Drivers of electric cars that charge through a GB/T alternating-current inlet often park where there is no charging station but there is a blue 32 A industrial socket: farmyards, workshops, campsites. They need a portable charger that lives in the boot, plugs into that socket and charges the car at the socket's full power, outdoors and unattended. It must also run at lower currents where the supply is weak, show what it is doing, and let go of the car with one hand. It will be dropped, rained on and dragged by its cables. It must refuse to charge on a faulty earth.

The maker assembles cord sets and small electrical equipment. It has regular suppliers for sheet metal, castings, plastics, machined and pressed parts, rubber, springs, circuit boards, cable and finishing.

| Need | Target or limit |
|---|---|
| Volume | 20,000 a year |
| Making cost | at most €80 |
| Supply | 230 V, 50 Hz; IEC 60309-2 socket, 32 A, 2P+E, 6 h (shroud 57.3 mm outside, 45 mm long; pins 6 mm, earth 8 mm, on a 25 mm circle) |
| Vehicle inlet | GB/T 20234.2 (face 51.6 mm across, 33.5 mm long; power and earth pins 6 mm, signal pins 3 mm); earth makes first, signals last |
| Charging current | 32 A continuous, with lower settings |
| Reach from electronics to car | at least 4 m |
| Housing of the electronics | within 250 × 110 × 60 mm, without cable entries |
| Mass, complete | at most 4 kg |
| Leakage trip | 30 mA alternating, 6 mA direct |
| Pull on the coupled connector or its cable | 200 N without release |
| Drop | 1.5 m onto concrete |
| Climate | −30 to +50 °C |
| Protection | IP65; mains plug IP44 |

**Design reasoning**

The car has its own rectifier, so my charger only switches and watches the mains: 230 V × 32 A = 7.4 kW, for hours, on a hot day. The other cases are a 200 N tug, a 1.5 m drop and rain.

I first decide where the electronics go. On the plug, a housing of the allowed 250 mm would put its middle 125 mm behind the plug and lever on the socket. In the connector, the hand would lift it at every charge. I put a box in the cord, with a short lead to the plug and the long cable to the car.

Cable is next. With 4 mm² cores, line and neutral together lose 2 × 0.0175/4 × 32² = 9 W per metre; with 6 mm² they lose 6 W. I buy 3 × 6 + 0.75 mm² cable, 13.5 mm across, whose thin core carries the control pilot. Its copper weighs 18.75 mm² × 4.7 m × 8.96 g/cm³ = 0.79 kg, so the mass limit leaves little for a heavy case.

**A box that loses 10 to 13 W**

Die-cast aluminium would spread heat better. But the box has about 0.07 m² of surface, and 3 mm walls over that are 0.21 litres: 0.57 kg in aluminium against 0.25 kg in PC-ABS. Metal would also need earthing and machining. With 10 W to lose, or 13 W with the fuse that is still to come, and €80 to spend, I take flame-retardant PC-ABS, moulded in two shells, 98 × 225 mm.

The power board lies low and the control board hangs in the lid, with 26.8 mm between them for two relays, the supply and the sensors. Six stamped terminals bring the ring lugs to within 1 mm of the cable's axis, so the stiff cores hardly have to rise or fall on their way in. A tongue on the rear shell presses a 2.4 mm silicone cord into 1.8 mm, a squeeze of a quarter. Six screws enter from behind, and silicone plugs close their wells. The glands and the membrane vent are bought.

A push button would need another seal. I use a touch key that senses through the closed front, beside a display window and four light guides, all framed by one bonded fascia.

Glands seal well, but I don't trust them with 200 N. A toothed saddle closes the sheath to 12.2 mm on a ribbed cradle. The same saddle works at all four cable ends, so one tool serves 80,000 pieces a year.

**Contacts that meet in order**

The connector's face is fixed by the inlet; the brief leaves the pin lengths inside it to me. Measured from the flange, earth ends at 30.5 mm, the power pins' bare metal at 24.5 mm and the signal pins at 18.5 mm, which gives 6 mm between events. A 5 mm nylon guard moulded onto each power pin keeps its bare metal 9 mm behind the face.

The pins are brass C260, which can be turned and then crimped, with silver plating. At the crimp a power pin has (6² − 3.6²) × π/4 = 18 mm², or 1.8 A/mm². Potting the back of the head would seal the pins but adds a cure; instead each pin has an O-ring of 1 mm cord in a 0.8 mm gap, squeezed 20%. Two power places stay unwired, yet I fit pins there too, because they plug the holes.

**A latch that may get wet**

An arm that flexes seems cheapest. At 45 mm long, 10 wide and 4 thick, lifted 2.5 mm, it needs 3EIy/L³ = 26 N at its tip with E = 6 GPa, more in frost, and it still has no button. I choose a rigid lever in glass-filled nylon on a 3 mm stainless pin, with a coil spring. Pressing turns it 5°, which lifts the hook 45.3 × sin 5° = 3.9 mm against a tooth 2.5 mm deep.

At 200 N, the neck behind the hook carries 200/40 = 5 MPa of tension. The pull acts 3.25 mm off the neck's middle, which adds 650/26.7 = 24 MPa of bending. Together that is about a third of what damp glass-filled nylon bears. The handle's bosses see 100/(6.7 × 3) = 5 MPa under each end of the pin. The pin itself is bent by up to 100 × 7.15 = 715 N·mm, or 270 MPa, so a soft-annealed one won't do. The pull also passes 0.75 mm below the pivot and tends to lift the hook with 150 N·mm; the spring and the friction on the catch have to hold it down.

I can't seal a moving lever cheaply, so its channel is wet by design. A partition shuts it off from the wiring, and a 3 mm hole drains it at the tail. The coding board is potted in the channel's floor: 220 ohms tell the car the cable's rating. Its wire to the signal pin has 0.75 mm², like the pilot's core, and fills 42% of the 1.5 mm crimp bore; a thin one of 0.13 mm² would fill 7% and slip out. The pressed latch opens a microswitch that adds 3.3 kilohms, so the car can stop drawing before the pins part.

The handle bends 30° toward the cable and is about 35 × 37 mm at its slimmest. In one piece it would need a slanting core. I mould two halves with a lap joint and one bead of structural adhesive. A black cover closes the latch's channel and keeps the pivot in its slots.

**A plug that doesn't wring its own cores**

The plug's body screws onto its front over 11 mm of 2 mm pitch, more than five turns. A cord clamp in the body would twist the cores as often. I put the clamp on the retainer that holds the pins, so the body turns freely round a finished connection. A lock screw then drops into one of 24 notches. A nut squeezes the flange of a rubber sleeve that fits tightly round the cord.

**Making and putting together**

At 20,000 a year, moulds pay for all the plastic pieces. They ask for drafted walls, cored bosses, slides for the gland holes and unscrewing tools for the threads of the plug's body and nut. Terminals come from a progressive die, pins from bar, the flat head gasket from a steel-rule die, and the other seals that I don't buy from compression moulds.

The vent, power board and glands go into the rear shell first, then both cables and their saddles. Plug nut, seal and body are threaded on the lead before the plug is wired. On the other cable, tail cover, seal and contact retainer go on before the pins are crimped. The cable is clamped in the right half of the handle, the left half is bonded on and the loaded head is screwed to both; coding board, spring, latch and cover follow. The lid closes once the lugs are tight, and the dust cap goes on last.

**Check against the brief**

- Volume: met; every process suits 20,000 a year.
- Cost: not shown; pieces, bought parts, assembly and the missing fuse must be costed against €80. The plastic case, the shared saddle and the two-part handle serve it.
- Supply and inlet faces: the plug's is met as drawn, with a shroud of 57.3 × 45 mm. The connector's has earth first and signals last, but draft narrows it from 51.6 mm at the flange to 50.7 mm in front; if the standard's tolerance doesn't allow that, the draft must shrink. Gauges must confirm the moulded parts.
- 32 A continuous: missed above about 36 °C outside in the shade, and sooner in the sun, as shown under climate. Otherwise conductors are sized for it; heating is to be tested, with the cable uncoiled. A driver who parks beside the socket will leave it coiled, with 6 × 4.6 = 28 W in the coil, so it must pass that way too before release. If it gets too hot for its insulation, it needs one that bears more heat; thicker cores wouldn't fit the pins. Lower settings are to be tested with the control board.
- Reach: met, about 4.6 m of free cable against 4 m.
- Housing: met, 225 × 98 × 53 mm including the bead round the touch key, within 250 × 110 × 60 mm.
- Mass: estimated at 3 kg; to be weighed.
- Leakage: the sensor is rated 30 mA and 6 mA; the trip is to be tested, and so is the refusal to charge on a faulty earth.
- 200 N: to be tested. The sums for latch and bosses leave out the sharp corner behind the hook, which needs a radius, and the bending of the slotted bosses, still to be worked out. The hook must also stay down under load, for which the spring must push with up to 150/48 = 3 N, the saddles must grip the sheath, and the one screw that holds the plug's retainer mustn't pull out.
- Drop, IP65 and IP44: to be tested.
- Unattended charging: missed until the box has its fuse, as shown among the trade-offs.
- Showing its state, and one-handed release: display, lights and thumb button are drawn; what they show and how hard the button is to press are to be tested.
- Climate: missed at the upper limit, the rest to be tested. I estimate 30 K of rise inside, so 80 °C at the upper limit, which is all that the display is rated for. The fuse that the box still needs loses about 3 W more, which makes it 50 + 30 × 13/10 = 89 °C, more than relays and sensors commonly bear too. So the control board has to lower the charging current step by step once the inside reaches 75 °C, and stop charging at 80 °C. With the fuse, 32 A then lasts up to 75 − 39 = 36 °C outside in the shade. Sun on the black front brings up to 0.098 × 0.225 m² × 1000 W/m² = 22 W more, so there the current drops at a lower outside temperature, which is still to be measured. At 50 °C the car gets less than 32 × √(25/39) = 26 A, since the supply and the relays' coils draw their share at any current. Whether this keeps every part within its rating is to be tested. The need itself stays open: 32 A at 50 °C allows only 75 − 50 = 25 K of rise, even in the shade. The box must lose less or shed more heat, or the buyer must agree to less current, which I have yet to ask.

I accept some trade-offs. The bonded connector can't be repaired and is changed with its cable, while the plug can be rewired. The box relies on the building's breaker to clear a short circuit, and is meant for supplies that can deliver no more than 1.5 kA. A driver can't tell whether a workshop's socket exceeds that, and then a short circuit could burst the box or set it alight. A charger that is left unattended must be safe even then, so this need is missed. Before release the box needs a fuse in the line that can break the most that such a socket delivers. Still to be worked out are a rating that carries 32 A in the hot box, and a place for the fuse and its holder among the power board's parts; the model has neither. The latch has no lock of its own; only the car can block it. The coding wire's crimp must pass a pull test before release.

design.py (build123d, millimetres) builds the pieces and their assembly, and ends with product, the parts list, where each made piece names the folder of its shop programs. Its other words: bodies: what moves as one, the first standing still; joins: how the copies of a body hold; joints: a tree, each at 0 in the pose drawn; loose: taken away before the rest moves; stops: copies that meet at the end of a range; followers: pushed along until they touch; springs: their two ends; cables: drawn only; order: each copy with the way it comes from, and how far; show: about six seconds of the product at work; stands: false if it is held, hung or bolted down; in_place: wound, tied or threaded where it sits; yearly: how many are made in a year; spec: the ratings, loads, sizes and flows of such a product; tools: tool points with their payload; harnesses: wires and cables with their ends, holds and runs, cut to length; fills: oil, gas, sand, potting or vacuum in a vessel, not drawn. Part 1 of 2:

FILE: design.py
"""Portable 7 kW charger: industrial plug, control box and GB/T vehicle connector on one cord set."""
from functools import cache
from math import cos, radians, sin, tan

from build123d import *


VOLTS, AMPS = 230, 32
DRAFT = 1
CABLE_D, CORES_D, SEALED_D, GRIP_D = 13.5, 10.8, 12.7, 12.2  # sheath outside and inside; what a seal and a saddle close to
BITE, BITE_PITCH = 0.4, 3.2  # a saddle's teeth
SCREW_D, PILOT_D, CLEAR_D, BOSS_D, PILOT_DEEP, HEAD_PILOT = 2.9, 2.3, 3.4, 6, 8.5, 11.2  # tapping screws ST2.9

# Control box: x across, y along, z out of the front, the seam at z = 0
BOX_W, BOX_L, BOX_R, REAR_D, WALL = 98, 225, 21, 38, 3
FLOOR = WALL - REAR_D
TONGUE_IN, TONGUE_H, GROOVE_IN, GROOVE_W, GROOVE_H, CORD_D = 1.6, 1.2, 1.1, 2.8, 3, 2.4
LIP_H, DOME_H, RIM_H, RIM_W, RECESS_Z, CEILING, CROWN = 5, 12.5, 14.5, 2.5, 12, 9.5, 2
RIM = 103.5, -85, [(31, 98), (35, 83), (38, 68), (35.5, 56), (31, 45), (22, 23), (17, 0), (16, -24), (16.5, -77.5)]  # top, bottom, flank
FACE = 98.5, -80, [(27, 95), (28.5, 88), (29.5, 79), (27, 70), (23, 60), (14.5, 28), (10, 0), (9.5, -24), (10.5, -75.5)]
WINDOW_W, WINDOW_H, WINDOW_Y = 31, 16, 66
RING_D, RING_Y = 11, 32.5
LIGHT_W, LIGHT_H, LIGHT_PITCH = 8, 1.4, 19
LIGHTS = [(0, -k * LIGHT_PITCH) for k in range(4)]
LEDGE, LEDGE_T = 2, 1.2  # flange of window and light guides
CASE_SCREWS = [(s * x, y) for s in (-1, 1) for x, y in ((35, 98), (37.5, 0), (35, -98))]
POST_Z, WELL_Z, WELL_D, PLUG_H, PLUG_HEAD_D, PLUG_HEAD_T = -8, -10.5, 8.2, 5, 10.6, 1
GLAND_Z, GLAND_Y, GLAND_WALL, GLAND_M, WASHER_T = -18, 111.8, 3, 20, 0.8  # gland M20 x 1.5
SPIRAL_Z, SPIRAL_L, SPIRAL_R, SPIRAL_BEND, SPIRAL_TIP = 25, 34, 43, 78, 11
SADDLE_Y, SADDLE_W, SADDLE_T, SHEATH_Y = 96, 9, 3, 89
SADDLE_SCREWS, RIBS = [(-12.5, 0), (12.5, 0)], [(0, -BITE_PITCH), (0, BITE_PITCH)]
VENT, VENT_D, VENT_WELL, VENT_Z = (22, 0), 5, 9, -1.8  # sunk in the end wall, from the outlet gland's seat
NUBS = [(s * x, y) for s in (-1, 1) for x, y in [(BOX_W / 2 - GROOVE_IN - GROOVE_W / 2, y) for y in (-85, -30, 30, 85)]
        + [(20, t * (BOX_L / 2 - GROOVE_IN - GROOVE_W / 2)) for t in (-1, 1)]]
BOARD_T, POWER_Z, CONTROL_Z = 1.6, -28, 0.4  # undersides
POWER_TOP, CONTROL_TOP = POWER_Z + BOARD_T, CONTROL_Z + BOARD_T
POWER_W, POWER_L, NOTCH_X, NOTCH_L = 84, 170, 30, 15
POWER_SCREWS = [(x, y) for x in (-37, 37) for y in (-72, 80)] + [(-37, -12.5), (37, 12.5)]
CONTROL_W, CONTROL_L, CONTROL_Y = 44, 150, 8
CONTROL_SCREWS = [(x, y) for x in (-11, 11) for y in (-49, 44)]
TERMINALS = {"L in": (-9, 18), "N in": (9, 18), "L out": (-9, -44), "N out": (9, -44), "PE in": (31, 63), "PE out": (21, 53)}
TERMINAL_W, TERMINAL_L, TERMINAL_H, TERMINAL_T, TERMINAL_R, THREAD_H, LUG_T = 9, 12.6, 8, 1.2, 1, 1.3, 1
LEG_W, LEG_L, LEG_HOLE = 1.8, 3, 2.4
LEGS = [(s * (TERMINAL_L - TERMINAL_T) / 2, t * (TERMINAL_W - LEG_W) / 2) for s in (-1, 1) for t in (-1, 1)]
LEAK_AT, CT_AT, CORE_H = (0, 56), (-9, -64), 11.5  # the two toroids, and their bores above the board
LINK = ["TRIP", "TEST", "VOLTS1", "VOLTS2", "RELAY2", "+12V", "GND", "RELAY1", "WELD", "VREF", "CT", "CP", "TEMP"]  # between the boards

# Vehicle connector: x forward from the flange, z toward the latch
STATIONS = [  # point on the back, point on the belly, half width
    ((-5.7, 34), (-5.7, -32.5), 32), ((-28, 34), (-28, -32), 31), ((-52, 33.8), (-50, -31), 29), ((-74, 33), (-70, -27), 26),
    ((-94, 31), (-87, -20.5), 22.5), ((-112, 28.3), (-103, -12.5), 19.3), ((-130, 24), (-117, -10.5), 17.3),
    ((-148, 17.5), (-131, -17), 17), ((-171, 6.5), (-151, -31), 19.5), ((-196, -7.5), (-172, -48), 22.8)]
DECK = [(0, 27), (-72, 27), (-121, 21.5), (-160, 6.3), (-200, -15.3), (-212, -12)]  # a line, then arcs
CREASE = [(-122, 8, -0.3), (-100, 3, 0.6), (-84, -4.5, 0.8), (-70, -13, 0.5), (-56, -18, -0.3)]  # x, z, depth
SKIN, COVER_T, COVER_PROUD = 2.6, 2, 0.6
FRONT = STATIONS[0][0][0]
TAIL = Pos(-206, 0, -43) * Rot(0, -120, 0)  # z runs out along the cable
TAIL_R, TAIL_END_R, TAIL_L, TAIL_WALL, TAIL_SEAT, TAIL_PILOT = 25, 19, 14, 2.5, 4.5, 9.5
TAIL_SCREWS = [(0, -18.5), (0, 18.5)]
BULKHEAD_T, CRADLE_Z, SEAL_R, SEAL_T, SLEEVE_D, SHEATH_IN = 2.5, -18, 23.2, 1.6, 18, 80
CRADLE = Pos(0, 0, CRADLE_Z) * Rot(-90, 0, 0)
CHANNEL_Z, CHANNEL_END, SILL_Z, LAP, DRAIN_X = 16, -190, 21.5, 2, -204.5
PARTITION = [(0, SILL_Z), (-22, SILL_Z), (-38, CHANNEL_Z), (-134, CHANNEL_Z), (-163, 3.3), (-184, -8), (-196, -15), (-202, -12), (-213, -17), (-213, -19.6),
             (-199.5, -17.8), (-164, 1.3), (-133.5, CHANNEL_Z - 2), (-37.5, CHANNEL_Z - 2), (-21.5, SILL_Z - 2), (0, SILL_Z - 2)]  # shuts the latch off from the wiring
CHANNEL_MOUTH = [(0, 16.3), (-18, 16.3), (-60, 13.8), (-92, 10), (-138, 7.8), (-162, 8.2)]  # x, half width: leaves the wall's edge a land
PIVOT_X, PIVOT_Z, PIVOT_D, PIVOT_L, SWING = -42, 24, 3, 28, 5
KEEPERS = [(PIVOT_X, -10.5), (PIVOT_X, 10.5)]  # the cover's ribs over the pivot
LATCH_W, HOOK_W, BUTTON_FRONT, BUTTON_BACK = 14, 10, -28, -69  # button measured from the pivot
SPRING_X, SPRING_D, SPRING_WIRE, SPRING_L = -90, 8, 0.8, 14
SWITCH_X, SWITCH_H, PLUNGER_H, LEADS_X, LEAD_PITCH, CODING_L, CODING_W, CODING_T = -60, 6, 2.4, -72, 4, 36, 13.5, 1
CODING_Z = CHANNEL_Z + 0.1  # on a bed of sealant
EYE, CAP_EYE = (-34, -34), (21, -33)
# Face to GB/T 20234.2 (type 2 male): z forward, y toward the latch
BLOCK_D, BLOCK_L, BLOCK_FLAT, BLOCK_DRAFT, BORE_DEEP = 51.6, 33.5, 18.8, 0.75, 29
CONTACTS = {"PE": (0, 0), "L": (16, 0), "N": (-16, 0), "L2": (8, -13.9), "L3": (-8, -13.9), "CC": (8, 11.2), "CP": (-8, 11.2)}  # L2 and L3 stay unwired
LARGE, SMALL = list(CONTACTS.values())[:5], list(CONTACTS.values())[5:]
POWER_PIN, EARTH_PIN, SIGNAL_PIN = (6, 29.5, 3.6), (6, 30.5, 3.8), (3, 18.5, 1.5)  # diameter, tip, bore of the crimp barrel
GUARD_L, GUARD_NECK, GUARD_HEAD = 5, (2.8, 2), (3.8, 1.5)  # a power pin's insulating tip; diameter and length of the stud in it
GUARD_Z = POWER_PIN[1] - GUARD_L  # earth leads the power pins' metal by 6 mm, and the pilots lag it by 6
FLANGE_R, FLANGE_T, COLLAR, COLLAR_T, BARREL_Z, BARREL_DEEP = 33, 4.2, 3, 1.5, -19, 8
RING_BORE, RING_STEP, RING_ROOM = 1.6, 1.4, 1.4  # for an O-ring of 1 mm cord: its bore and the pin's step, over the pin's diameter; its length
LEAD_IN, LEAD_ANGLE, LEAD_R = 1.1, 15, 0.2  # at the mouth of that bore and on a power pin's end, to ISO 3601-2
LEAD_RISE = LEAD_IN * tan(radians(LEAD_ANGLE))
RING_Z = LEAD_IN + RING_ROOM / 2 - FLANGE_T
RETAINER_Z, RETAINER_T, GASKET_T, GASKET_HOLE = -FLANGE_T - COLLAR_T, 2.5, 2, 3
CORING = {5: [(-17.3, 11.5), (17.3, 11.5)], 4.4: [(-18.3, -10.6), (18.3, -10.6), (0, -21.1)], 3.4: [(0, 14.6)]}
RETAINER_SCREWS = [(0, -9.5), (0, 9.5)]
HEAD_SCREWS, COVER_SCREWS, HEAD_SEAT = [(22.5, 18), (-22.5, 18), (9, -27.5), (-9, -27.5)], [(-11, 29.3), (11, 29.3)], -2.4
HEAD_STOPS = [(s * x, y) for x, y in ((24.4, 10.5), (17.5, -20)) for s in (1, -1)]  # limit the gasket's squeeze to a quarter
CAP_D, CAP_FLAT, CAP_FROM, CAP_TO = 57.5, 22.5, 13, 36.5

# Plug to IEC 60309-2, 32 A 2P+E 6 h: z forward from the foot of the shroud, key and earth toward +y
SHROUD_D, SHROUD_BORE, SHROUD_L, KEY_W, KEY_H, PIN_CIRCLE = 57.3, 49.7, 45, 6, 5.9, 25
LUG_W, LUG_R = 14, 34.5  # for the catch on the socket's lid, opposite the key
POLES = {"PE": 90, "L": 210, "N": 330}
PLUG_PINS = {net: (PIN_CIRCLE / 2 * cos(radians(a)), PIN_CIRCLE / 2 * sin(radians(a))) for net, a in POLES.items()}
PLUG_PIN_D, PLUG_EARTH_D, PLUG_TIP = 6, 8, 44.5
SEAT_Z, CARRIER_Z, CLAMPS_Z, STUD_Z, STUD_D, STUD_FLATS, STUD_BORE, STUD_DEEP = -8, -10, (-20, -26), -29.5, 12.5, 8.5, 5, 13
BODY_M, NUT_M, PLUG_PITCH, BODY_Z, THREAD_Z = 54, 42, 2, -2, -13
LOCK_Z, LOCK_R, NOTCHES, SKIRT_Z = -15.2, 32.8, 24, -17
WAIST = [(30, -28), (28.5, -41), (25.2, -56), (22, -70), (21.4, -78), (24, -85.5), (29, -90)]
NUT_Z, NUT_END, NUT_R, NUT_WALL = -93, -125, 23, 2.5
NECK_Z, SPOUT_Z, SPOUT_D, PLUG_SHEATH = -106, -120, 20, -63
ANCHOR_Z, YOKE_Y, YOKE_BACK, YOKE_GAP, BARRIER_Y = -70, 4.5, 10.2, 7, -4  # the cord anchorage
ANCHOR = Pos(0, 0, ANCHOR_Z) * Rot(90, 0, 0)
RETAINER_BACK = [Pos(0, YOKE_Y, CARRIER_Z - RETAINER_T) * Rot(0.6 * s, 0, 0) for s in (-1, 1)]  # drafted like the yoke

BOX = Pos(0, 35, 266) * Rot(0, 0, 23) * Rot(90, 0, 0) * Pos(0, 0, -GLAND_Z)
GUN = Pos(205, 275, 310) * Rot(0, -54, 0)
HEAD = GUN * Plane.YZ.location
PLUG = Pos(-184, 710, 314)
SEATS = {side: Pos(0, side * GLAND_Y, GLAND_Z) * Rot(-90 * side, 0, 0) for side in (1, -1)}  # of the glands, on the box
INLET, OUTLET = BOX * SEATS[1], BOX * SEATS[-1]
BENT = INLET * Rot(0, 0, 140)  # the upper spiral leans toward its own +x
COIL, COIL_A, COIL_B, COIL_STEP, COIL_RISE = Pos(-3, 0, 15.8) * Rot(-5, 0, 0), 201, 118, 8.5, 11.5

BASE = (Align.CENTER, Align.CENTER, Align.MIN)
CUT = Mode.SUBTRACT
CENTRE = [(0, 0)]


def point(frame, *xyz):
    return (frame * Pos(*xyz)).position


def way(frame, *xyz):
    return point(frame, *xyz) - frame.position


def up(z):
    return Plane.XY.offset(z)


def down(z):
    return Plane((0, 0, z), x_dir=(-1, 0, 0), z_dir=(0, 0, -1))


def rounds(places, d, z0, z1, taper=0, mode=Mode.ADD, frame=Pos()):
    """Posts or holes, d across at z0, that narrow toward z1."""
    length = abs(z1 - z0)
    with Locations([frame * Pos(x, y, z0) * Rot(180 * (z1 < z0), 0, 0) for x, y in places]):
        if taper:
            Cone(d / 2, d / 2 - length * tan(radians(taper)), length, align=BASE, mode=mode)
        else:
            Cylinder(d / 2, length, align=BASE, mode=mode)


def pilots(places, z0, z1, d=PILOT_D, frame=Pos()):
    """Holes for tapping screws."""
    rounds(places, d + 0.1, z0, z1, 0.6, CUT, frame)


def pads(places, w, h, z0, z1, taper=0, mode=Mode.ADD):
    """The same, rectangular."""
    with BuildSketch([Plane((x, y, z0), x_dir=(1, 0, 0), z_dir=(0, 0, z1 - z0)) for x, y in places]) as plan:
        Rectangle(w, h)
    for face in plan.sketch.faces():
        extrude(face, abs(z1 - z0), taper=taper, mode=mode)


def turned(*profile, mode=Mode.ADD):
    """A profile of (radius, z) revolved about Z."""
    with BuildSketch(Plane.XZ) as half:
        Polygon(*profile, align=None)
    revolve(half.sketch, Axis.Z, mode=mode)


def ring(d, bore, z0, z1):
    with BuildPart() as part:
        turned((bore / 2, z0), (d / 2, z0), (d / 2, z1), (bore / 2, z1))
    return part.part


# ---- Control box

def outline(inset):
    return RectangleRounded(BOX_W - 2 * inset, BOX_L - 2 * inset, BOX_R - inset)


def shield(shape, inset, z):
    """The tapering outline of rim and fascia."""
    top, bottom, flank = shape[0] - inset, shape[1] + inset, [(x - inset, y) for x, y in shape[2]]
    with BuildSketch(up(z)) as plan:
        with BuildLine():
            side = Spline(flank)
            upper = TangentArc(flank[0], (flank[0][0] - 1.1 * (top - flank[0][1]), top), tangent=-(side % 0))
            lower = TangentArc(flank[-1], (flank[-1][0] - (flank[-1][1] - bottom), bottom), tangent=side % 1)
            mirror(about=Plane.YZ)
            ThreePointArc(upper @ 1, (0, top + CROWN), (-(upper @ 1).X, top))
            Line(lower @ 1, (-(lower @ 1).X, bottom))
        make_face()
    return plan.sketch.face()


def dome(inset, lip, rim_inset, height):
    """The front shell's lip and the slope from there up to the rim."""
    with BuildPart() as part:
        with BuildSketch():
            outline(inset)
        extrude(amount=lip, taper=DRAFT)
        loft([part.faces().sort_by(Axis.Z)[-1], shield(RIM, rim_inset, height)])
    return part.part


def cradle(height, deep, gusset):
    """Two bosses and two ribs under a cable that runs along Y."""
    with BuildPart() as part:
        rounds(SADDLE_SCREWS, BOSS_D, 0, -height, -0.6)
        pads(RIBS, 2 * SADDLE_SCREWS[1][0], 1.9, -height, 0, 0.6)
        pads(SADDLE_SCREWS, 1.8, gusset, -height, -1, 0.6)  # gussets against the cable's pull
        Cylinder(GRIP_D / 2, SADDLE_W, rotation=(90, 0, 0), mode=CUT)
        pilots(SADDLE_SCREWS, 0, -deep)
    return part.part


def make_rear_shell():
    with BuildPart() as part:
        with BuildSketch(down(0)):
            outline(0)
        extrude(amount=REAR_D, taper=DRAFT)
        fillet(part.edges().group_by(Axis.Z)[0], 4)
        with BuildSketch():
            outline(TONGUE_IN)
        extrude(amount=TONGUE_H)
        with BuildPart(mode=CUT) as room:
            with BuildSketch(down(TONGUE_H)):
                outline(WALL)
            extrude(amount=TONGUE_H - FLOOR, taper=DRAFT)
            fillet(room.edges().group_by(Axis.Z)[0], 1)
        for s in (-1, 1):  # square seats for gland and locknut
            pads([(0, s * (GLAND_Y - GLAND_WALL + 1))], 28, 2.05, FLOOR, GLAND_Z + 14, 0.55)
            rounds(CENTRE, 28, 0, 2, mode=CUT, frame=SEATS[s])
            rounds(CENTRE, GLAND_M + 0.3, 0, -GLAND_WALL, mode=CUT, frame=SEATS[s])
            add(cradle(GLAND_Z - FLOOR, GLAND_Z - FLOOR, 14).moved(Pos(0, s * SADDLE_Y, GLAND_Z)))
        rounds(CASE_SCREWS, WELL_D + 4, FLOOR, POST_Z, DRAFT)
        rounds(CASE_SCREWS, WELL_D, -REAR_D, WELL_Z, DRAFT, CUT)
        rounds(CASE_SCREWS, PLUG_HEAD_D + 0.3, -REAR_D, PLUG_HEAD_T - REAR_D, DRAFT, CUT)
        rounds(CASE_SCREWS, 4.2, WELL_Z, POST_Z, mode=CUT)
        rounds(POWER_SCREWS, BOSS_D + 0.5, FLOOR, POWER_Z, DRAFT)
        pilots(POWER_SCREWS, POWER_Z, POWER_Z - PILOT_DEEP)
        pads(TERMINALS.values(), 10, 1.8, FLOOR, POWER_Z, DRAFT)  # ribs that bear the screwdriver's push
        pads([(VENT[0], WALL / 2 - GLAND_Y - VENT_Z)], 11, WALL + 0.3, FLOOR, GLAND_Z + 6, 0.55)  # backs the vent's recess
        rounds([VENT], VENT_WELL, VENT_Z, 2, -DRAFT, CUT, SEATS[-1])
        rounds([VENT], VENT_D, VENT_Z, VENT_Z - WALL - 0.1, mode=CUT, frame=SEATS[-1])
    return part.part


def make_front_shell():
    with BuildPart() as part:
        add(dome(0, LIP_H, 0, DOME_H))
        loft([shield(RIM, 0, DOME_H), shield(RIM, 1.2, RIM_H)])
        loft([shield(RIM, RIM_W + 0.2, RECESS_Z), shield(RIM, RIM_W, RIM_H)], mode=CUT)
        with BuildPart(mode=CUT):
            add(dome(2 * GROOVE_IN + GROOVE_W, LIP_H - 1.3, 1, CEILING))
            rounds(CASE_SCREWS, 7, POST_Z, DOME_H, -DRAFT, CUT)
            rounds(CONTROL_SCREWS, BOSS_D, CONTROL_TOP, DOME_H, -DRAFT, CUT)
        with BuildSketch():
            outline(GROOVE_IN)
            offset(amount=-GROOVE_W, mode=CUT)
        extrude(amount=GROOVE_H, mode=CUT)
        rounds(CASE_SCREWS, 7, POST_Z, 0, -DRAFT)
        pilots(CASE_SCREWS, POST_Z, LIP_H, 2.8)
        pilots(CONTROL_SCREWS, CONTROL_TOP, CONTROL_TOP + PILOT_DEEP)
        for places, w, h in (([(0, WINDOW_Y)], WINDOW_W, WINDOW_H), (LIGHTS, LIGHT_W, LIGHT_H)):
            pads(places, w + 2 * LEDGE + 1.2, h + 2 * LEDGE + 0.6, RECESS_Z, RECESS_Z - LEDGE_T, mode=CUT)
            pads(places, w + 1.2, h + 1.2, RECESS_Z, CEILING, mode=CUT)
    return part.part


def make_seam_gasket():  # 40 Shore A, drawn free: the tongue squeezes it by a quarter
    with BuildPart() as part:
        with BuildSketch(mode=Mode.PRIVATE) as path:
            outline(GROOVE_IN + GROOVE_W / 2)
        with BuildSketch(path.wire() ^ 0):
            Circle(CORD_D / 2)
        sweep(path=path.wire())
        rounds(NUBS, GROOVE_W + 0.4, -0.5, 0.5)  # wedge it in the lid's groove while the box is closed
    return part.part


def make_fascia():
    edge, top, inset = 1.2, RIM_H - RECESS_Z, RIM_W + 0.6
    with BuildPart() as part:
        loft([shield(RIM, inset, 0), shield(RIM, inset + 0.03, edge), shield(FACE, 0, top)], ruled=True)
        pads([(0, WINDOW_Y)], WINDOW_W + 0.3, WINDOW_H + 0.3, 0, top, mode=CUT)
        pads(LIGHTS, LIGHT_W + 0.3, LIGHT_H + 0.3, 0, top, mode=CUT)
        with Locations((0, RING_Y, top - 0.1)):  # the bead round the touch key
            Torus(RING_D / 2 - 0.5, 0.6)
    return part.part


def make_window():
    with BuildPart() as part:
        pads(CENTRE, WINDOW_W, WINDOW_H, 0, RIM_H - RECESS_Z, DRAFT)
        pads(CENTRE, WINDOW_W + 2 * LEDGE, WINDOW_H + 2 * LEDGE, 0, -LEDGE_T, DRAFT)
        pads(CENTRE, WINDOW_W - 2.5, WINDOW_H - 2.5, -LEDGE_T, 0.7, 5, CUT)
    return part.part


def make_light_guide():
    with BuildPart() as part:
        pads(CENTRE, LIGHT_W, LIGHT_H, 0, RIM_H - RECESS_Z, DRAFT)
        pads(CENTRE, LIGHT_W + 2 * LEDGE, LIGHT_H + 2 * LEDGE, 0, -LEDGE_T, DRAFT)
        pads(CENTRE, LIGHT_W, LIGHT_H + 0.6, -LEDGE_T, CONTROL_TOP + 1.6 - RECESS_Z, DRAFT)
    return part.part


def make_screw_plug():  # its head seats flush and a ring seals the well; drawn free
    r, crest = WELL_D / 2 - 0.1, WELL_D / 2 + 0.65
    with BuildPart() as part:
        turned((0, 0), (PLUG_HEAD_D / 2, 0), (PLUG_HEAD_D / 2, PLUG_HEAD_T), (r, PLUG_HEAD_T), (r, 2), (crest, 3.2), (crest, 3.8), (r - 0.3, PLUG_H), (0, PLUG_H))
    return part.part


def make_saddle():
    with BuildPart() as part:
        with BuildSketch(Plane.XZ):
            Circle(GRIP_D / 2 + SADDLE_T)
            Rectangle(40, 2 * SADDLE_T)
            Circle(GRIP_D / 2, mode=CUT)
        extrude(amount=SADDLE_W, both=True)
        with BuildSketch(), Locations([(GRIP_D / 2, k * BITE_PITCH) for k in (-1, 0, 1)]):  # three teeth bite into the sheath
            Polygon((0.2, -0.8), (0.2, 0.8), (-BITE, 0.25), (-BITE, -0.25), align=None)
        revolve(axis=Axis.Y)
        with BuildSketch():
            SlotOverall(2 * SADDLE_SCREWS[1][0] + 7.5, SADDLE_W)
        extrude(amount=GRIP_D, taper=DRAFT, mode=Mode.INTERSECT)
        rounds(SADDLE_SCREWS, CLEAR_D, 0, SADDLE_T, mode=CUT)
    return part.part


def make_power_board():
    with BuildPart() as part:
        with BuildSketch() as plan:
            Rectangle(POWER_W, POWER_L)
            with GridLocations(POWER_W, 0, 2, 1):
                Rectangle(POWER_W - 2 * NOTCH_X, NOTCH_L, mode=CUT)
            fillet(plan.vertices(), 3)
        extrude(amount=BOARD_T)
        rounds(POWER_SCREWS, CLEAR_D, 0, BOARD_T, mode=CUT)
        rounds([(x + u, y + v) for x, y in TERMINALS.values() for u, v in LEGS], LEG_HOLE, 0, BOARD_T, mode=CUT)
    return part.part


def make_control_board():
    with BuildPart() as part:
        with BuildSketch(), Locations((0, CONTROL_Y)):
            RectangleRounded(CONTROL_W, CONTROL_L, 3)
        extrude(amount=BOARD_T)
        rounds(CONTROL_SCREWS, CLEAR_D, 0, BOARD_T, mode=CUT)
    return part.part


def make_terminal():  # a bridge tapped M4 for a ring lug; its four legs take the screw's torque
    with BuildPart() as part:
        with BuildSketch(Plane.YZ) as section:
            with Locations((0, TERMINAL_H)):
                Rectangle(TERMINAL_L, TERMINAL_H + LEG_L, align=(Align.CENTER, Align.MAX))
            fillet(section.vertices().group_by(Axis.Y)[-1], TERMINAL_R + TERMINAL_T)
            with Locations((0, -TERMINAL_T)):
                RectangleRounded(TERMINAL_L - 2 * TERMINAL_T, 2 * TERMINAL_H, TERMINAL_R, mode=CUT)
        extrude(amount=TERMINAL_W / 2, both=True)
        pads(CENTRE, TERMINAL_W - 2 * LEG_W, TERMINAL_L, 0, -LEG_L, mode=CUT)
        rounds(CENTRE, 4 + TERMINAL_T, TERMINAL_H, TERMINAL_H - TERMINAL_T - THREAD_H)
        rounds(CENTRE, 4, 0, TERMINAL_H, mode=CUT)
    return part.part


def toroid(d, bore, thick):
    with BuildPart() as part:
        with BuildSketch(Plane.XZ):
            Rectangle(d - 2, CORE_H, align=(Align.CENTER, Align.MIN))
            with Locations((0, CORE_H)):
                Circle(d / 2)
                Circle(bore / 2, mode=CUT)
        extrude(amount=thick / 2, both=True)
    return part.part


def make_display():
    with BuildPart() as part:
        Box(WINDOW_W + 7, WINDOW_H + 10, CEILING - CONTROL_TOP - 0.5, align=BASE)
    return part.part


def make_vent():
    with BuildPart() as part:
        rounds(CENTRE, VENT_D + 3, 0, 1.5)
        rounds(CENTRE, VENT_D + 0.5, 0, -WALL)
        rounds(CENTRE, VENT_D + 1.4, -WALL, -WALL - 1.5, 35)  # barb
        rounds(CENTRE, 2.5, 1, -WALL - 1.5, mode=CUT)
    return part.part


def spiral_at(t, bent):
    """The place on a gland's spiral, from 0 at the nut to 1 at the end ring."""
    if bent:
        return Pos(SPIRAL_R, 0, SPIRAL_Z) * Rot(0, SPIRAL_BEND * t, 0) * Pos(-SPIRAL_R, 0, 0)
    return Pos(0, 0, SPIRAL_Z + SPIRAL_L * t)


def make_gland(bent=False):
    turns, steps, bore = 4.5, 54, CABLE_D + 0.5
    with BuildPart() as part:
        for z, height in ((WASHER_T, 3.2), (4.4, 11.6)):
            with BuildSketch(up(z)):
                RegularPolygon(12, 6, major_radius=False)
            extrude(amount=height)
        turned((0, 0), (13.5, 0), (13.5, 14.5), (11.6, 16), (0, 16), mode=Mode.INTERSECT)
        rounds(CENTRE, 23, WASHER_T, SPIRAL_Z)
        rounds(CENTRE, GLAND_M, WASHER_T, -9)
        turned((0, -9), (bore / 2, -9), (bore / 2, 8), (SEALED_D / 2, 9), (SEALED_D / 2, 16), (bore / 2, 17), (bore / 2, SPIRAL_Z), (0, SPIRAL_Z), mode=CUT)
        add(ring(19.5, bore, 0, SPIRAL_TIP).moved(spiral_at(1, bent)))
        for t in (k / steps for k in range(-4, steps + 5)):
            with BuildSketch(spiral_at(t, bent) * Rot(0, 0, 360 * turns * t) * Rot(90, 0, 0)):
                Polygon((7.3, -2.3), (11 - 1.5 * t, -1.9), (11 - 1.5 * t, 1.9), (7.3, 2.3), align=None)
        loft()
    return part.part


def make_locknut():
    with BuildPart() as part:
        with BuildSketch():
            RegularPolygon(13, 6, major_radius=False)
            Circle(GLAND_M / 2, mode=CUT)
        extrude(amount=5)
    return part.part


# ---- Vehicle connector

def oval(station, inset):
    (x0, z0), (x1, z1), half = station
    across = Vector(x0 - x1, 0, z0 - z1)
    with BuildSketch(Plane(((x0 + x1) / 2, 0, (z0 + z1) / 2), x_dir=-across, z_dir=(across.Z, 0, -across.X))) as section:
        with BuildLine():
            add(Edge.make_spline([((across.length / 2 - inset) * cos(radians(a)), (half - inset) * sin(radians(a))) for a in range(170, 530, 20)], periodic=True, parameters=list(range(19))))
        make_face()
    return section.sketch.face()


def tail_station(r, z):
    back, belly = point(TAIL, r, 0, z), point(TAIL, -r, 0, z)
    return (back.X, back.Z), (belly.X, belly.Z), r


@cache
def grip(inset=0):
    """The outer form that handle and spine cover share."""
    with BuildPart() as part:
        loft([oval(station, inset) for station in STATIONS + [tail_station(TAIL_R, 0)]])
    return part.part


def over_deck():
    """All that lies over the seam between handle and spine cover."""
    with BuildPart() as part:
        with BuildSketch(Plane.XZ):
            with BuildLine():
                seam = Line(DECK[:2])
                for end in DECK[2:]:
                    seam = TangentArc(seam @ 1, end, tangent=seam % 1)
                Polyline(DECK[-1], (DECK[-1][0] - 5, 60), (0, 60), DECK[0])
            make_face()
        extrude(amount=45, both=True)
    return part.part


def handle_rooms():
    """The latch's channel and the wiring's room, rounded where partition and bulkhead meet the right wall"""
    with BuildPart() as part:
        add(grip(SKIN))
        split(bisect_by=Plane(TAIL * Pos(0, 0, -BULKHEAD_T) * Rot(0.6, 0, 0)), keep=Keep.BOTTOM)  # the bulkhead
        with BuildPart(mode=CUT) as partition:
            with BuildSketch(Plane.XZ) as section:
                Polygon(*PARTITION, align=None)
                fillet(section.vertices().filter_by_position(Axis.X, CHANNEL_END, FRONT), 6)
            extrude(amount=35, dir=(0, -1, 0))
            draft(partition.faces().filter_by(Axis.Y, reverse=True), Plane.XZ, -0.6)
            mirror(about=Plane.XZ)
        for k, radius in enumerate((SKIN / 4, SKIN / 2)):  # less in the channel's acute corner, which would fill to a lump
            wall = part.solids().sort_by(SortBy.VOLUME)[k].faces().sort_by(SortBy.AREA)[-1]
            fillet([edge for edge in wall.edges() if edge.center().Y < 0 and edge.center().X < FRONT - 1], radius)
        with BuildPart():  # the channel's mouth, cut back to a blunt edge
            with BuildSketch():
                Polygon(*[(x, -half) for x, half in CHANNEL_MOUTH], (CHANNEL_MOUTH[-1][0], 0), (0, 0), align=None)
            extrude(amount=DECK[0][1] + 1, dir=(0, 0, 1))
            add(over_deck().moved(Pos(0, 0, -1)), mode=Mode.INTERSECT)
    return part.part


def handle_ribs():
    """What stands inside the left half, drawn on through its wall"""
    with BuildPart() as part:
        for s in (-1, 1):  # two ribs seat the spring and dam the potting
            with BuildSketch(Plane.ZX), Locations((CHANNEL_Z + 1, SPRING_X + s * (SPRING_D + 2.1) / 2)):
                Rectangle(4, 1.5)
            extrude(amount=35, taper=-0.6)
        for places, w, long in ((HEAD_SCREWS, BOSS_D, HEAD_PILOT + 1.3), (HEAD_STOPS, 3.6, 6)):
            for y, z in places[::2]:
                with BuildSketch(Plane.ZX.offset(y - w / 2)), Locations((z, FRONT)):
                    Rectangle(w - 0.2, 2 * long)
                extrude(amount=15, taper=-DRAFT)
        with BuildSketch(TAIL * Pos(0, TAIL_SCREWS[1][1] - BOSS_D / 2, -6) * Rot(-90, 0, 0)):  # the tail screw's boss
            Rectangle(BOSS_D - 0.2, 12)
        extrude(amount=TAIL_R, taper=-0.6)
        with BuildSketch(Plane.ZX.offset(LATCH_W / 2 + 0.3)), Locations((PIVOT_Z + 0.5, PIVOT_X + 0.7)):  # bears the pivot, thicker toward the pull
            Rectangle(8, 8)
        extrude(amount=23, taper=-0.6)
    return part.part


@cache
def handle():
    """The handle as the right half needs it; the left half is cut from its mirror image."""
    rooms, ribs = handle_rooms(), handle_ribs()
    with BuildPart() as part:
        add(grip())
        add(ring(6.6, 2.4, -1.6, 1.6).moved(Pos(EYE[0], 0, EYE[1]) * Rot(90, 0, 0)))  # eye for the tether
        for x, z, depth in CREASE:  # in the cheek
            spot, normal = grip().faces().sort_by(SortBy.AREA)[-1].find_intersection_points(Axis((x, -50, z), (0, 1, 0)))[0]
            with BuildSketch(Plane(spot + normal * (5 - depth), x_dir=(0, -1, 0), z_dir=(1, 0, -0.45))):
                Circle(5)
        loft(mode=CUT)
        for s in (-1, 1):  # draft on the tail's face
            split(bisect_by=Plane(TAIL * Rot(-0.6 * s, 0, 0)), keep=Keep.BOTTOM)
        with BuildPart(mode=CUT):
            add(rooms)
            add([ribs, ribs.mirror(Plane.XZ)], mode=CUT)
        add(over_deck(), mode=CUT)
        pads([(LEADS_X, 0)], 6, LEAD_PITCH + 5, CHANNEL_Z + 1, CHANNEL_Z - 3, mode=CUT)
        rounds([(PIVOT_Z, PIVOT_X)], PIVOT_D + 0.15, -PIVOT_L / 2 - 0.3, PIVOT_L / 2 + 0.3, mode=CUT, frame=Plane.ZX.location)
        rounds([(PIVOT_Z, PIVOT_X)], PIVOT_D - 0.6, -18.5, 18.5, mode=CUT, frame=Plane.ZX.location)  # cores out the pivot's bosses
        pads([(PIVOT_X, 0)], PIVOT_D + 0.15, PIVOT_L + 0.6, PIVOT_Z, DECK[0][1] + 1, mode=CUT)  # the pivot drops in from above
        rounds(CENTRE, CABLE_D + 0.5, 0, -BULKHEAD_T - 1, mode=CUT, frame=TAIL)
        rounds(TAIL_SCREWS, PILOT_D, 0, -TAIL_PILOT, mode=CUT, frame=TAIL)  # blind, so that no water follows the screws in
        rounds(TAIL_SCREWS, PILOT_D, -TAIL_PILOT, -TAIL_PILOT - 0.65, 59, CUT, TAIL)
        pilots(HEAD_SCREWS, FRONT, FRONT - HEAD_PILOT, frame=Plane.YZ.location)
    return part.part


def make_left_handle():
    with BuildPart() as part:  # the halves meet in a lap with 0.1 for adhesive; a bent one-piece handle would need a slanting core
        add(handle().mirror(Plane.XZ))
        split(bisect_by=Plane.ZX)
        with BuildPart(mode=CUT):
            add(grip(SKIN / 2 - 0.05))
            split(bisect_by=Plane.ZX.offset(LAP), keep=Keep.BOTTOM)
    return part.part


def make_right_handle():
    with BuildPart() as part:
        add(handle())
        with BuildPart(mode=CUT):
            Box(500, LAP, 200, align=(Align.CENTER, Align.MIN, Align.CENTER))
            add(grip(SKIN / 2 + 0.05), mode=CUT)
            with Locations((0, LAP)):
                Box(500, 50, 200, align=(Align.CENTER, Align.MIN, Align.CENTER))
        with BuildPart():
            add(cradle(TAIL_R, 12, 33).moved(TAIL * CRADLE))
            add(grip(SKIN / 2), mode=Mode.INTERSECT)
    return part.part


def cover_room():
    with BuildPart() as part:
        add(grip(COVER_T).moved(Pos(0, 0, COVER_PROUD)))
        pads([(FRONT, s * 19) for s in (-1, 1)], 20, 22, 20, 40, -DRAFT, CUT)  # screw bosses
        pads(KEEPERS, 2.2, 5, 20, 40, -0.6, CUT)
    return part.part


def make_spine_cover():
    with BuildPart() as part:
        add(grip().moved(Pos(0, 0, COVER_PROUD)))
        add(over_deck(), mode=Mode.INTERSECT)
        add(cover_room(), mode=CUT)
        pads(KEEPERS, 2.2, 5, DECK[0][1], PIVOT_Z + PIVOT_D / 2 + 0.1)
        with BuildSketch(down(40)), Locations((-PIVOT_X - (BUTTON_FRONT + BUTTON_BACK) / 2, 0)):
            RectangleRounded(BUTTON_FRONT - BUTTON_BACK + 1.6, LATCH_W + 1, 1)
        extrude(amount=20, mode=CUT)
        rounds([(DRAIN_X, 0)], 3, 0, -20, mode=CUT)  # drains the latch's channel
        pilots(COVER_SCREWS, FRONT, FRONT - PILOT_DEEP, 1.7, Plane.YZ.location)
    return part.part


def make_latch():
    heel = BUTTON_BACK + 1
    foot = (CHANNEL_Z - PIVOT_Z - heel * sin(radians(SWING))) / cos(radians(SWING))  # meets the channel's floor when pressed
    rest, seat, anvil = SILL_Z - PIVOT_Z, CHANNEL_Z + SPRING_L - PIVOT_Z, CODING_Z + CODING_T + SWITCH_H + PLUNGER_H - PIVOT_Z
    with BuildPart() as part:
        with BuildSketch(Plane.XZ):
            with BuildLine():
                button = ThreePointArc((BUTTON_BACK, 8.6), (-48, 10.9), (BUTTON_FRONT - 2, 10.2))
                hub = ThreePointArc((3, -1.4), (0, -3.3), (-3.3, 0))
                Polyline(button @ 1, (BUTTON_FRONT, 6), (-6, 6), (0, 4.5),
                         (50, 4.5), (50, 1.8), (46.2, -2), (45.3, -2), (45.3, 0.5),  # hook: a ramp in front, square behind a catch up to 3 thick
                         (33, 0.5), (32.5, rest), (30.5, rest), (30, -1.4), hub @ 0)
                Polyline(hub @ 1, (-11, 0), (-13, anvil), (-23, anvil), (-25, 0.3), (-29.5, 0.3), (-33, seat),
                         (-56, seat), (heel + 3, 5), (heel + 2.5, foot), (heel, foot), button @ 0)
            make_face()
        extrude(amount=LATCH_W / 2, dir=(0, 1, 0))
        draft(part.faces().filter_by(Axis.Y, reverse=True), Plane.ZX, 0.5)
        with BuildSketch():
            Polygon((8, LATCH_W / 2), (20, HOOK_W / 2), (55, HOOK_W / 2), (55, LATCH_W / 2), align=None)
            mirror(about=Plane.XZ)
        extrude(amount=12, both=True, mode=CUT)
        mirror(about=Plane.XZ)
        Cylinder(PIVOT_D / 2 + 0.1, LATCH_W, rotation=(90, 0, 0), mode=CUT)
        rounds([(SPRING_X - PIVOT_X, 0)], SPRING_D - 2.4, seat + 0.5, seat - 1.5, 10)
    return part.part


def make_coding_board():
    with BuildPart() as part:
        with BuildSketch():
            RectangleRounded(CODING_L, CODING_W, 1)
        extrude(amount=CODING_T)
    return part.part


def make_microswitch():
    with BuildPart() as part:
        Box(8.4, 5.4, SWITCH_H, align=BASE)
        rounds(CENTRE, 2.1, SWITCH_H, 1, mode=CUT)
    return part.part


def make_plunger():
    with BuildPart() as part:
        rounds(CENTRE, 2, SWITCH_H - 3, SWITCH_H + PLUNGER_H)
        fillet(part.edges().sort_by(Axis.Z)[-1], 0.8)
    return part.part


def flatted(d, flat):
    Circle(d / 2)
    with Locations((0, flat + d / 2)):
        Rectangle(d, d, mode=CUT)


def ring_seat(d):
    """The room for the O-ring of a pin: a bore behind a lead-in with rounded edges"""
    bore = (d + RING_BORE) / 2
    mouth, deep = bore + LEAD_RISE, LEAD_IN + RING_ROOM
    with BuildPart() as part:
        with BuildSketch(Plane.XZ) as half:
            Polygon((0, -1), (mouth + 0.5, -1), (mouth + 0.5, 0), (mouth, 0), (bore, LEAD_IN), (bore, deep), (0, deep), align=None)
            fillet(half.vertices().group_by(Axis.X)[-2], LEAD_R)
            fillet(half.vertices().filter_by_position(Axis.Y, LEAD_IN - 0.1, LEAD_IN + 0.1), 1)
        revolve(axis=Axis.Z)
    return part.part


def make_head():
    floor = BLOCK_L - BORE_DEEP
    back = floor - 2.5
    with BuildPart() as part:
        with BuildSketch(up(-FLANGE_T)):
            Circle(FLANGE_R)
            with Locations((0, 9)):  # the brow over the latch
                Circle(26)
        extrude(amount=FLANGE_T, taper=DRAFT)
        rounds(HEAD_SCREWS, 5.8, 0, HEAD_SEAT, mode=CUT)
        rounds(COVER_SCREWS, 4.5, 0, HEAD_SEAT + 0.5, mode=CUT)
        with BuildSketch() as block:
            flatted(BLOCK_D, BLOCK_FLAT)
            fillet(block.vertices(), 6)
        extrude(amount=BLOCK_L, taper=BLOCK_DRAFT)
        chamfer(part.edges().group_by(Axis.Z)[-1], 0.5)
        with BuildSketch(up(-FLANGE_T)):
            flatted(BLOCK_D - 4.5, BLOCK_FLAT - 2.2)
        extrude(amount=FLANGE_T + back, taper=DRAFT, mode=CUT)
        for d, places in CORING.items():
            rounds(places, d, back, BLOCK_L - 2.5, 0.6, CUT)
        for places, bore, pin in ((LARGE, 14.5, POWER_PIN[0]), (SMALL, 10, SIGNAL_PIN[0])):
            rounds(places, bore + 0.25, BLOCK_L, floor, 0.5, CUT)
            rounds(places, pin + 4.2, back, -FLANGE_T, DRAFT)
            rounds(places, pin + 0.15, floor, -FLANGE_T, mode=CUT)
            add(each(Pos(), places, -FLANGE_T, ring_seat(pin)), mode=CUT)
        rounds(RETAINER_SCREWS, BOSS_D + 0.2, back, RETAINER_Z, DRAFT)
        pilots(RETAINER_SCREWS, RETAINER_Z, RETAINER_Z + PILOT_DEEP)
        rounds(HEAD_STOPS, GASKET_HOLE - 0.3, -FLANGE_T, FRONT, DRAFT)
        rounds(COVER_SCREWS, 4.8, -FLANGE_T, FRONT, DRAFT)
        rounds(HEAD_SCREWS, CLEAR_D, 0, -FLANGE_T, mode=CUT)
        rounds(COVER_SCREWS, 2.7, 0, FRONT, mode=CUT)
        pads([(0, SILL_Z + 5.9)], HOOK_W + 1.2, 11.8, 0, -FLANGE_T, DRAFT, CUT)
    return part.part


def make_head_gasket():
    with BuildPart() as part:
        with BuildSketch() as plan:
            flatted(2 * FLANGE_R - 1, SILL_Z)
            with BuildSketch(mode=CUT):
                flatted(BLOCK_D - 4, BLOCK_FLAT - 1)
            fillet(plan.vertices().filter_by_position(Axis.Y, 1, FLANGE_R), 1)
            with Locations(HEAD_SCREWS + HEAD_STOPS):
                Circle(GASKET_HOLE / 2, mode=CUT)
        extrude(amount=GASKET_T)
    return part.part


def make_retainer():
    with BuildPart() as part:
        with BuildSketch(down(0)):
            flatted(45, 16.5)
        extrude(amount=RETAINER_T, taper=DRAFT)
        for places, pin in ((LARGE, POWER_PIN[0]), (SMALL, SIGNAL_PIN[0])):
            rounds(places, pin + 3.6, -RETAINER_T, -9, DRAFT)
            rounds(places, pin + 0.5, -9, 0, 0.6, CUT)
        rounds(RETAINER_SCREWS, CLEAR_D, 0, -RETAINER_T, mode=CUT)
    return part.part


def pin(d, tip, seat, collar, collar_end, barrel, end, bore, deep, step=0, guarded=False):
    """A contact pin: rounded tip or a stud for its guard, shank, collar, and a barrel drilled for the wire."""
    with BuildPart() as part:
        rounds(CENTRE, d, seat, tip - LEAD_IN * guarded)
        if guarded:
            rounds(CENTRE, d, tip - LEAD_IN, tip, LEAD_ANGLE)  # leads in the O-ring, and the inlet's sleeve
            add(guard_stud().moved(Pos(0, 0, tip)))
        else:
            fillet(part.edges().sort_by(Axis.Z)[-1], d / 3)
        if step:  # pushes the O-ring on past the lead-in
            rounds(CENTRE, d + RING_STEP, seat, seat + step)
        rounds(CENTRE, collar, seat, collar_end)
        rounds(CENTRE, barrel, collar_end, end)
        chamfer(part.edges().sort_by(Axis.Z)[0], 0.3)
        turned((0, end), (bore / 2, end), (bore / 2, end + deep), (0, end + deep + 0.3 * bore), mode=CUT)
    return part.part


def guard_stud():
    with BuildPart() as part:
        rounds(CENTRE, GUARD_NECK[0], 0, GUARD_NECK[1])
        rounds(CENTRE, GUARD_HEAD[0], GUARD_NECK[1], GUARD_NECK[1] + GUARD_HEAD[1])
    return part.part


def contact_sizes(d, tip, bore):
    return d, tip, -FLANGE_T, d + COLLAR, RETAINER_Z, d, BARREL_Z, bore, BARREL_DEEP, LEAD_IN


def make_power_pin():
    return pin(*contact_sizes(POWER_PIN[0], GUARD_Z, POWER_PIN[2]), guarded=True)


def make_pin_guard():  # moulded onto the pin: a finger meets no metal for 9 mm behind the face
    with BuildPart() as part:
        rounds(CENTRE, POWER_PIN[0], LEAD_IN, 0, LEAD_ANGLE)  # meets the pin's lead-in without a step
        rounds(CENTRE, POWER_PIN[0], LEAD_IN, GUARD_L)
        fillet(part.edges().sort_by(Axis.Z)[-1], POWER_PIN[0] / 3)
        add(guard_stud(), mode=CUT)
    return part.part


def make_earth_pin():
    return pin(*contact_sizes(*EARTH_PIN))


def make_signal_pin():
    return pin(*contact_sizes(*SIGNAL_PIN))


def make_cable_seal():
    bore, free = SEALED_D / 2, SEAL_T + 0.55
    with BuildPart() as part:
        turned((bore, 0), (SEAL_R, 0), (SEAL_R, free), (SLEEVE_D / 2 + 0.1, free), (SLEEVE_D / 2, 6), (SLEEVE_D / 2 - 0.9, 8), (bore, 8))  # fills three quarters of its pocket
        rounds(TAIL_SCREWS, 3, 0, free, mode=CUT)
    return part.part


def make_tail_cover():
    floor = TAIL_L - TAIL_WALL
    with BuildPart() as part:
        turned((0, 0), (TAIL_R - 0.2, 0), (TAIL_R - 0.4, SEAL_T + 1), (TAIL_END_R, TAIL_L), (0, TAIL_L))
        fillet(part.edges().sort_by(Axis.Z)[-1], 2)
        with BuildPart(mode=CUT) as room:
            turned((SLEEVE_D / 2 + 1.8, SEAL_T), (SEAL_R - 2, SEAL_T), (TAIL_END_R - 1.5, floor), (SLEEVE_D / 2 + 2, floor))
            fillet(room.edges().group_by(Axis.Z)[-1], TAIL_WALL / 2)
            rounds(TAIL_SCREWS, 9.6, SEAL_T, floor + 1, -DRAFT, CUT)
            fillet(room.edges(Select.NEW).filter_by_position(Axis.Z, SEAL_T + 1, floor + 1), TAIL_WALL / 4)
        rounds(CENTRE, 2 * SEAL_R + 0.5, 0, SEAL_T, mode=CUT)
        rounds(CENTRE, SLEEVE_D, SEAL_T, floor, DRAFT, CUT)
        rounds(CENTRE, SLEEVE_D + 1, SEAL_T, SEAL_T + 1.2, 25, CUT)  # lead-in
        rounds(CENTRE, CABLE_D + 0.7, floor, TAIL_L, mode=CUT)
        rounds(TAIL_SCREWS, 6, TAIL_SEAT, TAIL_L, -DRAFT, CUT)
        rounds(TAIL_SCREWS, CLEAR_D, 0, TAIL_SEAT, mode=CUT)
    return part.part


def make_dust_cap():
    shrink = CAP_FROM * tan(radians(BLOCK_DRAFT)) + 0.3  # grips the block
    with BuildPart() as part:
        with BuildSketch(up(CAP_FROM)) as plan:
            flatted(CAP_D, CAP_FLAT)
            fillet(plan.vertices(), 9)
        extrude(amount=CAP_TO - CAP_FROM, taper=DRAFT)
        fillet(part.edges().group_by(Axis.Z)[-1], 2)
        with BuildSketch(up(CAP_FROM)) as plan:
            flatted(BLOCK_D - 2 * shrink, BLOCK_FLAT - shrink)
            fillet(plan.vertices(), 6 - shrink)
        extrude(amount=BLOCK_L - CAP_FROM, taper=BLOCK_DRAFT, mode=CUT)
        pads([(0, CAP_EYE[1] + 1.5)], 8, 9, CAP_EYE[0] - 1.5, CAP_EYE[0] + 1.5)
        rounds([(0, CAP_EYE[1])], 2.4, CAP_FROM, CAP_TO, mode=CUT)
    return part.part


# ---- Mains plug

def plug_key():  # round-topped, with a ramp in front
    outer, top = SHROUD_D / 2, SHROUD_L - 1
    with BuildPart() as part:
        with BuildSketch(Plane.ZX.offset(outer - 1)), Locations((top - 6, 0)):
            Rectangle(12, KEY_W)
        extrude(amount=KEY_H + 1, taper=0.5)
        fillet(part.edges().filter_by(Axis.Z).group_by(Axis.Y)[-1], KEY_W / 2 - 0.1)
        turned((outer + KEY_H - 3, top), (outer + KEY_H + 1, top), (outer + KEY_H + 1, top - 4), mode=CUT)
        with BuildSketch(Plane.XZ.offset(-outer - KEY_H)), Locations((0, top - 7.2)):
            Rectangle(KEY_W - 4, 6)
        extrude(amount=KEY_H, taper=DRAFT, mode=CUT)
    return part.part

def make_plug_front():
    outer, inner, lean, floor, root = SHROUD_D / 2, SHROUD_BORE / 2, 0.2, -3, BODY_M / 2 - 2.6
    with BuildPart() as part:
        turned((0, 0), (inner - lean, 0), (inner + lean, SHROUD_L), (outer - 0.5, SHROUD_L), (outer, SHROUD_L - 0.5),
               (outer, 38), (outer - 0.25, 37.5), (outer - 0.25, 8.5), (outer, 8), (outer, 5), (outer - 0.4, 4.5), (outer, 4), (outer, 0), (31, 0), (31, BODY_Z),
               (BODY_M / 2, BODY_Z), (BODY_M / 2, THREAD_Z), (root + 1.4, THREAD_Z), (root + 1.3, SKIRT_Z), (root - 0.3, SKIRT_Z), (root - 0.5, floor), (0, floor))
        with BuildSketch(up(SKIRT_Z)), PolarLocations(root, NOTCHES):  # the lock screw finds a notch within 6 degrees of where the body comes tight
            Rectangle(4, 3.6)
        extrude(amount=THREAD_Z - SKIRT_Z - 0.3, taper=DRAFT, mode=CUT)
        add(plug_key())
        with BuildSketch(Plane.YZ):
            Polygon((-outer + 1, 0), (1.3 - LUG_R, 0), (-LUG_R, -1.3), (-LUG_R, BODY_Z), (-outer + 1, BODY_Z), align=None)
        extrude(amount=LUG_W / 2, both=True)
        rounds(PLUG_PINS.values(), STUD_D, floor, SEAT_Z, DRAFT)
        for net, place in PLUG_PINS.items():
            rounds([place], (PLUG_EARTH_D if net == "PE" else PLUG_PIN_D) + 0.15, 0, SEAT_Z, mode=CUT)
        rounds(CENTRE, BOSS_D + 0.5, floor, CARRIER_Z, DRAFT)
        pilots(CENTRE, CARRIER_Z, CARRIER_Z + PILOT_DEEP - 0.5)
    return part.part


def plug_yoke():
    """Two legs from the retainer to a cradle for the cable, with barriers between the terminals; drafted both ways from YOKE_Y."""
    reach, high, span = CARRIER_Z - ANCHOR_Z - 2, CARRIER_Z - STUD_Z, SADDLE_SCREWS[1][0]
    with BuildPart() as part:
        for side, end in ((1, 0), (-1, -YOKE_BACK)):
            rounds(SADDLE_SCREWS, BOSS_D + 0.2, -YOKE_Y, end, 0.6)
            pads(RIBS, 2 * span, 1.9, -YOKE_Y, end, 0.6)
            pads([(x, (reach - BITE_PITCH) / 2) for x, _ in SADDLE_SCREWS], 2.6, reach + BITE_PITCH + 2.4, -YOKE_Y, end - 0.8 * side, 0.6)
            pads([(s * (span + YOKE_GAP / 2) / 2, reach - high / 2) for s in (-1, 1)], span - YOKE_GAP / 2, high, -YOKE_Y, 0.9 * side - YOKE_Y)
        pads([(0, reach - high / 2)], 2, high, -BARRIER_Y, 19, 0.6)
        Cylinder(GRIP_D / 2, SADDLE_W + 2, rotation=(90, 0, 0), mode=CUT)
        pilots(SADDLE_SCREWS, 0, -YOKE_BACK)
    return part.part


def make_plug_retainer():  # holds and keys the pins, and anchors the cord
    with BuildPart() as part:
        rounds(CENTRE, 42, CARRIER_Z - RETAINER_T - 0.5, CARRIER_Z, DRAFT)
        for back in RETAINER_BACK:
            split(bisect_by=Plane(back))
        add(plug_yoke().moved(ANCHOR))
        with BuildSketch() as keyway:
            Circle(STUD_D / 2 + 0.2)
            Rectangle(2 * STUD_D, STUD_FLATS + 0.3, mode=Mode.INTERSECT)
        for net, angle in POLES.items():
            extrude(keyway.sketch.moved(Pos(*PLUG_PINS[net], CARRIER_Z) * Rot(0, 0, angle)), -RETAINER_T, mode=CUT)
        rounds(CENTRE, CLEAR_D, CARRIER_Z, CARRIER_Z - RETAINER_T, mode=CUT)
    return part.part


def plug_pin_sizes(d):
    return d, PLUG_TIP, SEAT_Z, STUD_D, CARRIER_Z, STUD_D, STUD_Z, STUD_BORE, STUD_DEEP


def make_plug_pin(d=PLUG_PIN_D):
    with BuildPart() as part:
        add(pin(*plug_pin_sizes(d)))
        pads([(0, s * STUD_FLATS) for s in (-1, 1)], STUD_D, STUD_FLATS, CARRIER_Z, STUD_Z, mode=CUT)  # flats key it in the retainer
        rounds([(0, z) for z in CLAMPS_Z], 4, 0, STUD_D, mode=CUT, frame=Plane.YZ.location)  # M4 through one wall: two screws press the core on the other
    return part.part


def make_plug_earth_pin():
    return make_plug_pin(PLUG_EARTH_D)


def make_plug_body():
    bore, spout = NUT_M / 2 - 2.6, SPOUT_D / 2
    with BuildPart() as part:
        with BuildSketch(Plane.XZ):
            with BuildLine():
                Spline(WAIST, tangents=[(0, -1), (1, -0.6)])
                ThreePointArc(WAIST[-1], (30, NUT_Z + 1.5), (29, NUT_Z))
                inside = Spline([(BODY_M / 2 - 0.1, SKIRT_Z - 1), (26.6, -28), (25.5, -41), (22.5, -56), (19.4, -70), (bore + 0.2, -80)], tangents=[(-0.015, -1), (-0.02, -1)])
                Polyline((29, NUT_Z), (26, NUT_Z), (25.8, -90.5), (22.5, -87), (NUT_M / 2 + 0.1, -87), (NUT_M / 2, NUT_Z), (NUT_M / 2, NECK_Z),
                         (spout + 2.4, NECK_Z), (spout + 2.2, SPOUT_Z), (spout + 0.1, SPOUT_Z), (spout - 0.1, NECK_Z),
                         (CABLE_D / 2 + 0.5, NECK_Z), (CABLE_D / 2 + 0.5, NECK_Z + 2.6), (bore - 0.1, NECK_Z + 2.6), inside @ 1)
                Polyline(inside @ 0, (BODY_M / 2, SKIRT_Z), (BODY_M / 2, BODY_Z), (WAIST[0][0], BODY_Z), WAIST[0])
            make_face()
        revolve(axis=Axis.Z)
        rounds([(LOCK_Z, 0)], 5.2, BODY_M / 2 + 1, LOCK_R, DRAFT, frame=Plane.ZX.location)  # boss for the lock screw
        pilots([(LOCK_Z, 0)], LOCK_R, BODY_M / 2 - 1, 1.7, Plane.ZX.location)
    return part.part


def make_plug_nut():
    floor = NUT_END + NUT_WALL
    with BuildPart() as part:
        rounds(CENTRE, 2 * NUT_R + 0.6, NUT_Z, NUT_END, DRAFT)
        fillet(part.edges().sort_by(Axis.Z)[0], 5)
        turned((0, NUT_Z), (28, NUT_Z), (27.7, NUT_Z - 3), (0, NUT_Z - 3))
        with BuildSketch(down(NUT_Z - 3)):
            RegularPolygon(NUT_R + 0.5, 6, major_radius=False, rotation=20)
            Circle(NUT_R + 2.5, mode=Mode.INTERSECT)
        extrude(amount=5.5, taper=DRAFT)
        with BuildSketch(down(NUT_Z - 8.5)), PolarLocations(NUT_R, 6, 20):
            Rectangle(2.6, 3)
        extrude(amount=6, taper=2)
        with BuildPart(mode=CUT) as room:
            turned((0, NUT_Z), (NUT_M / 2, NUT_Z), (NUT_M / 2, NECK_Z - 1), (NUT_M / 2 - 0.5, floor), (0, floor))
            fillet(room.edges().sort_by(Axis.Z)[0], 3)
        rounds(CENTRE, CABLE_D + 1, floor, NUT_END, mode=CUT)
    return part.part
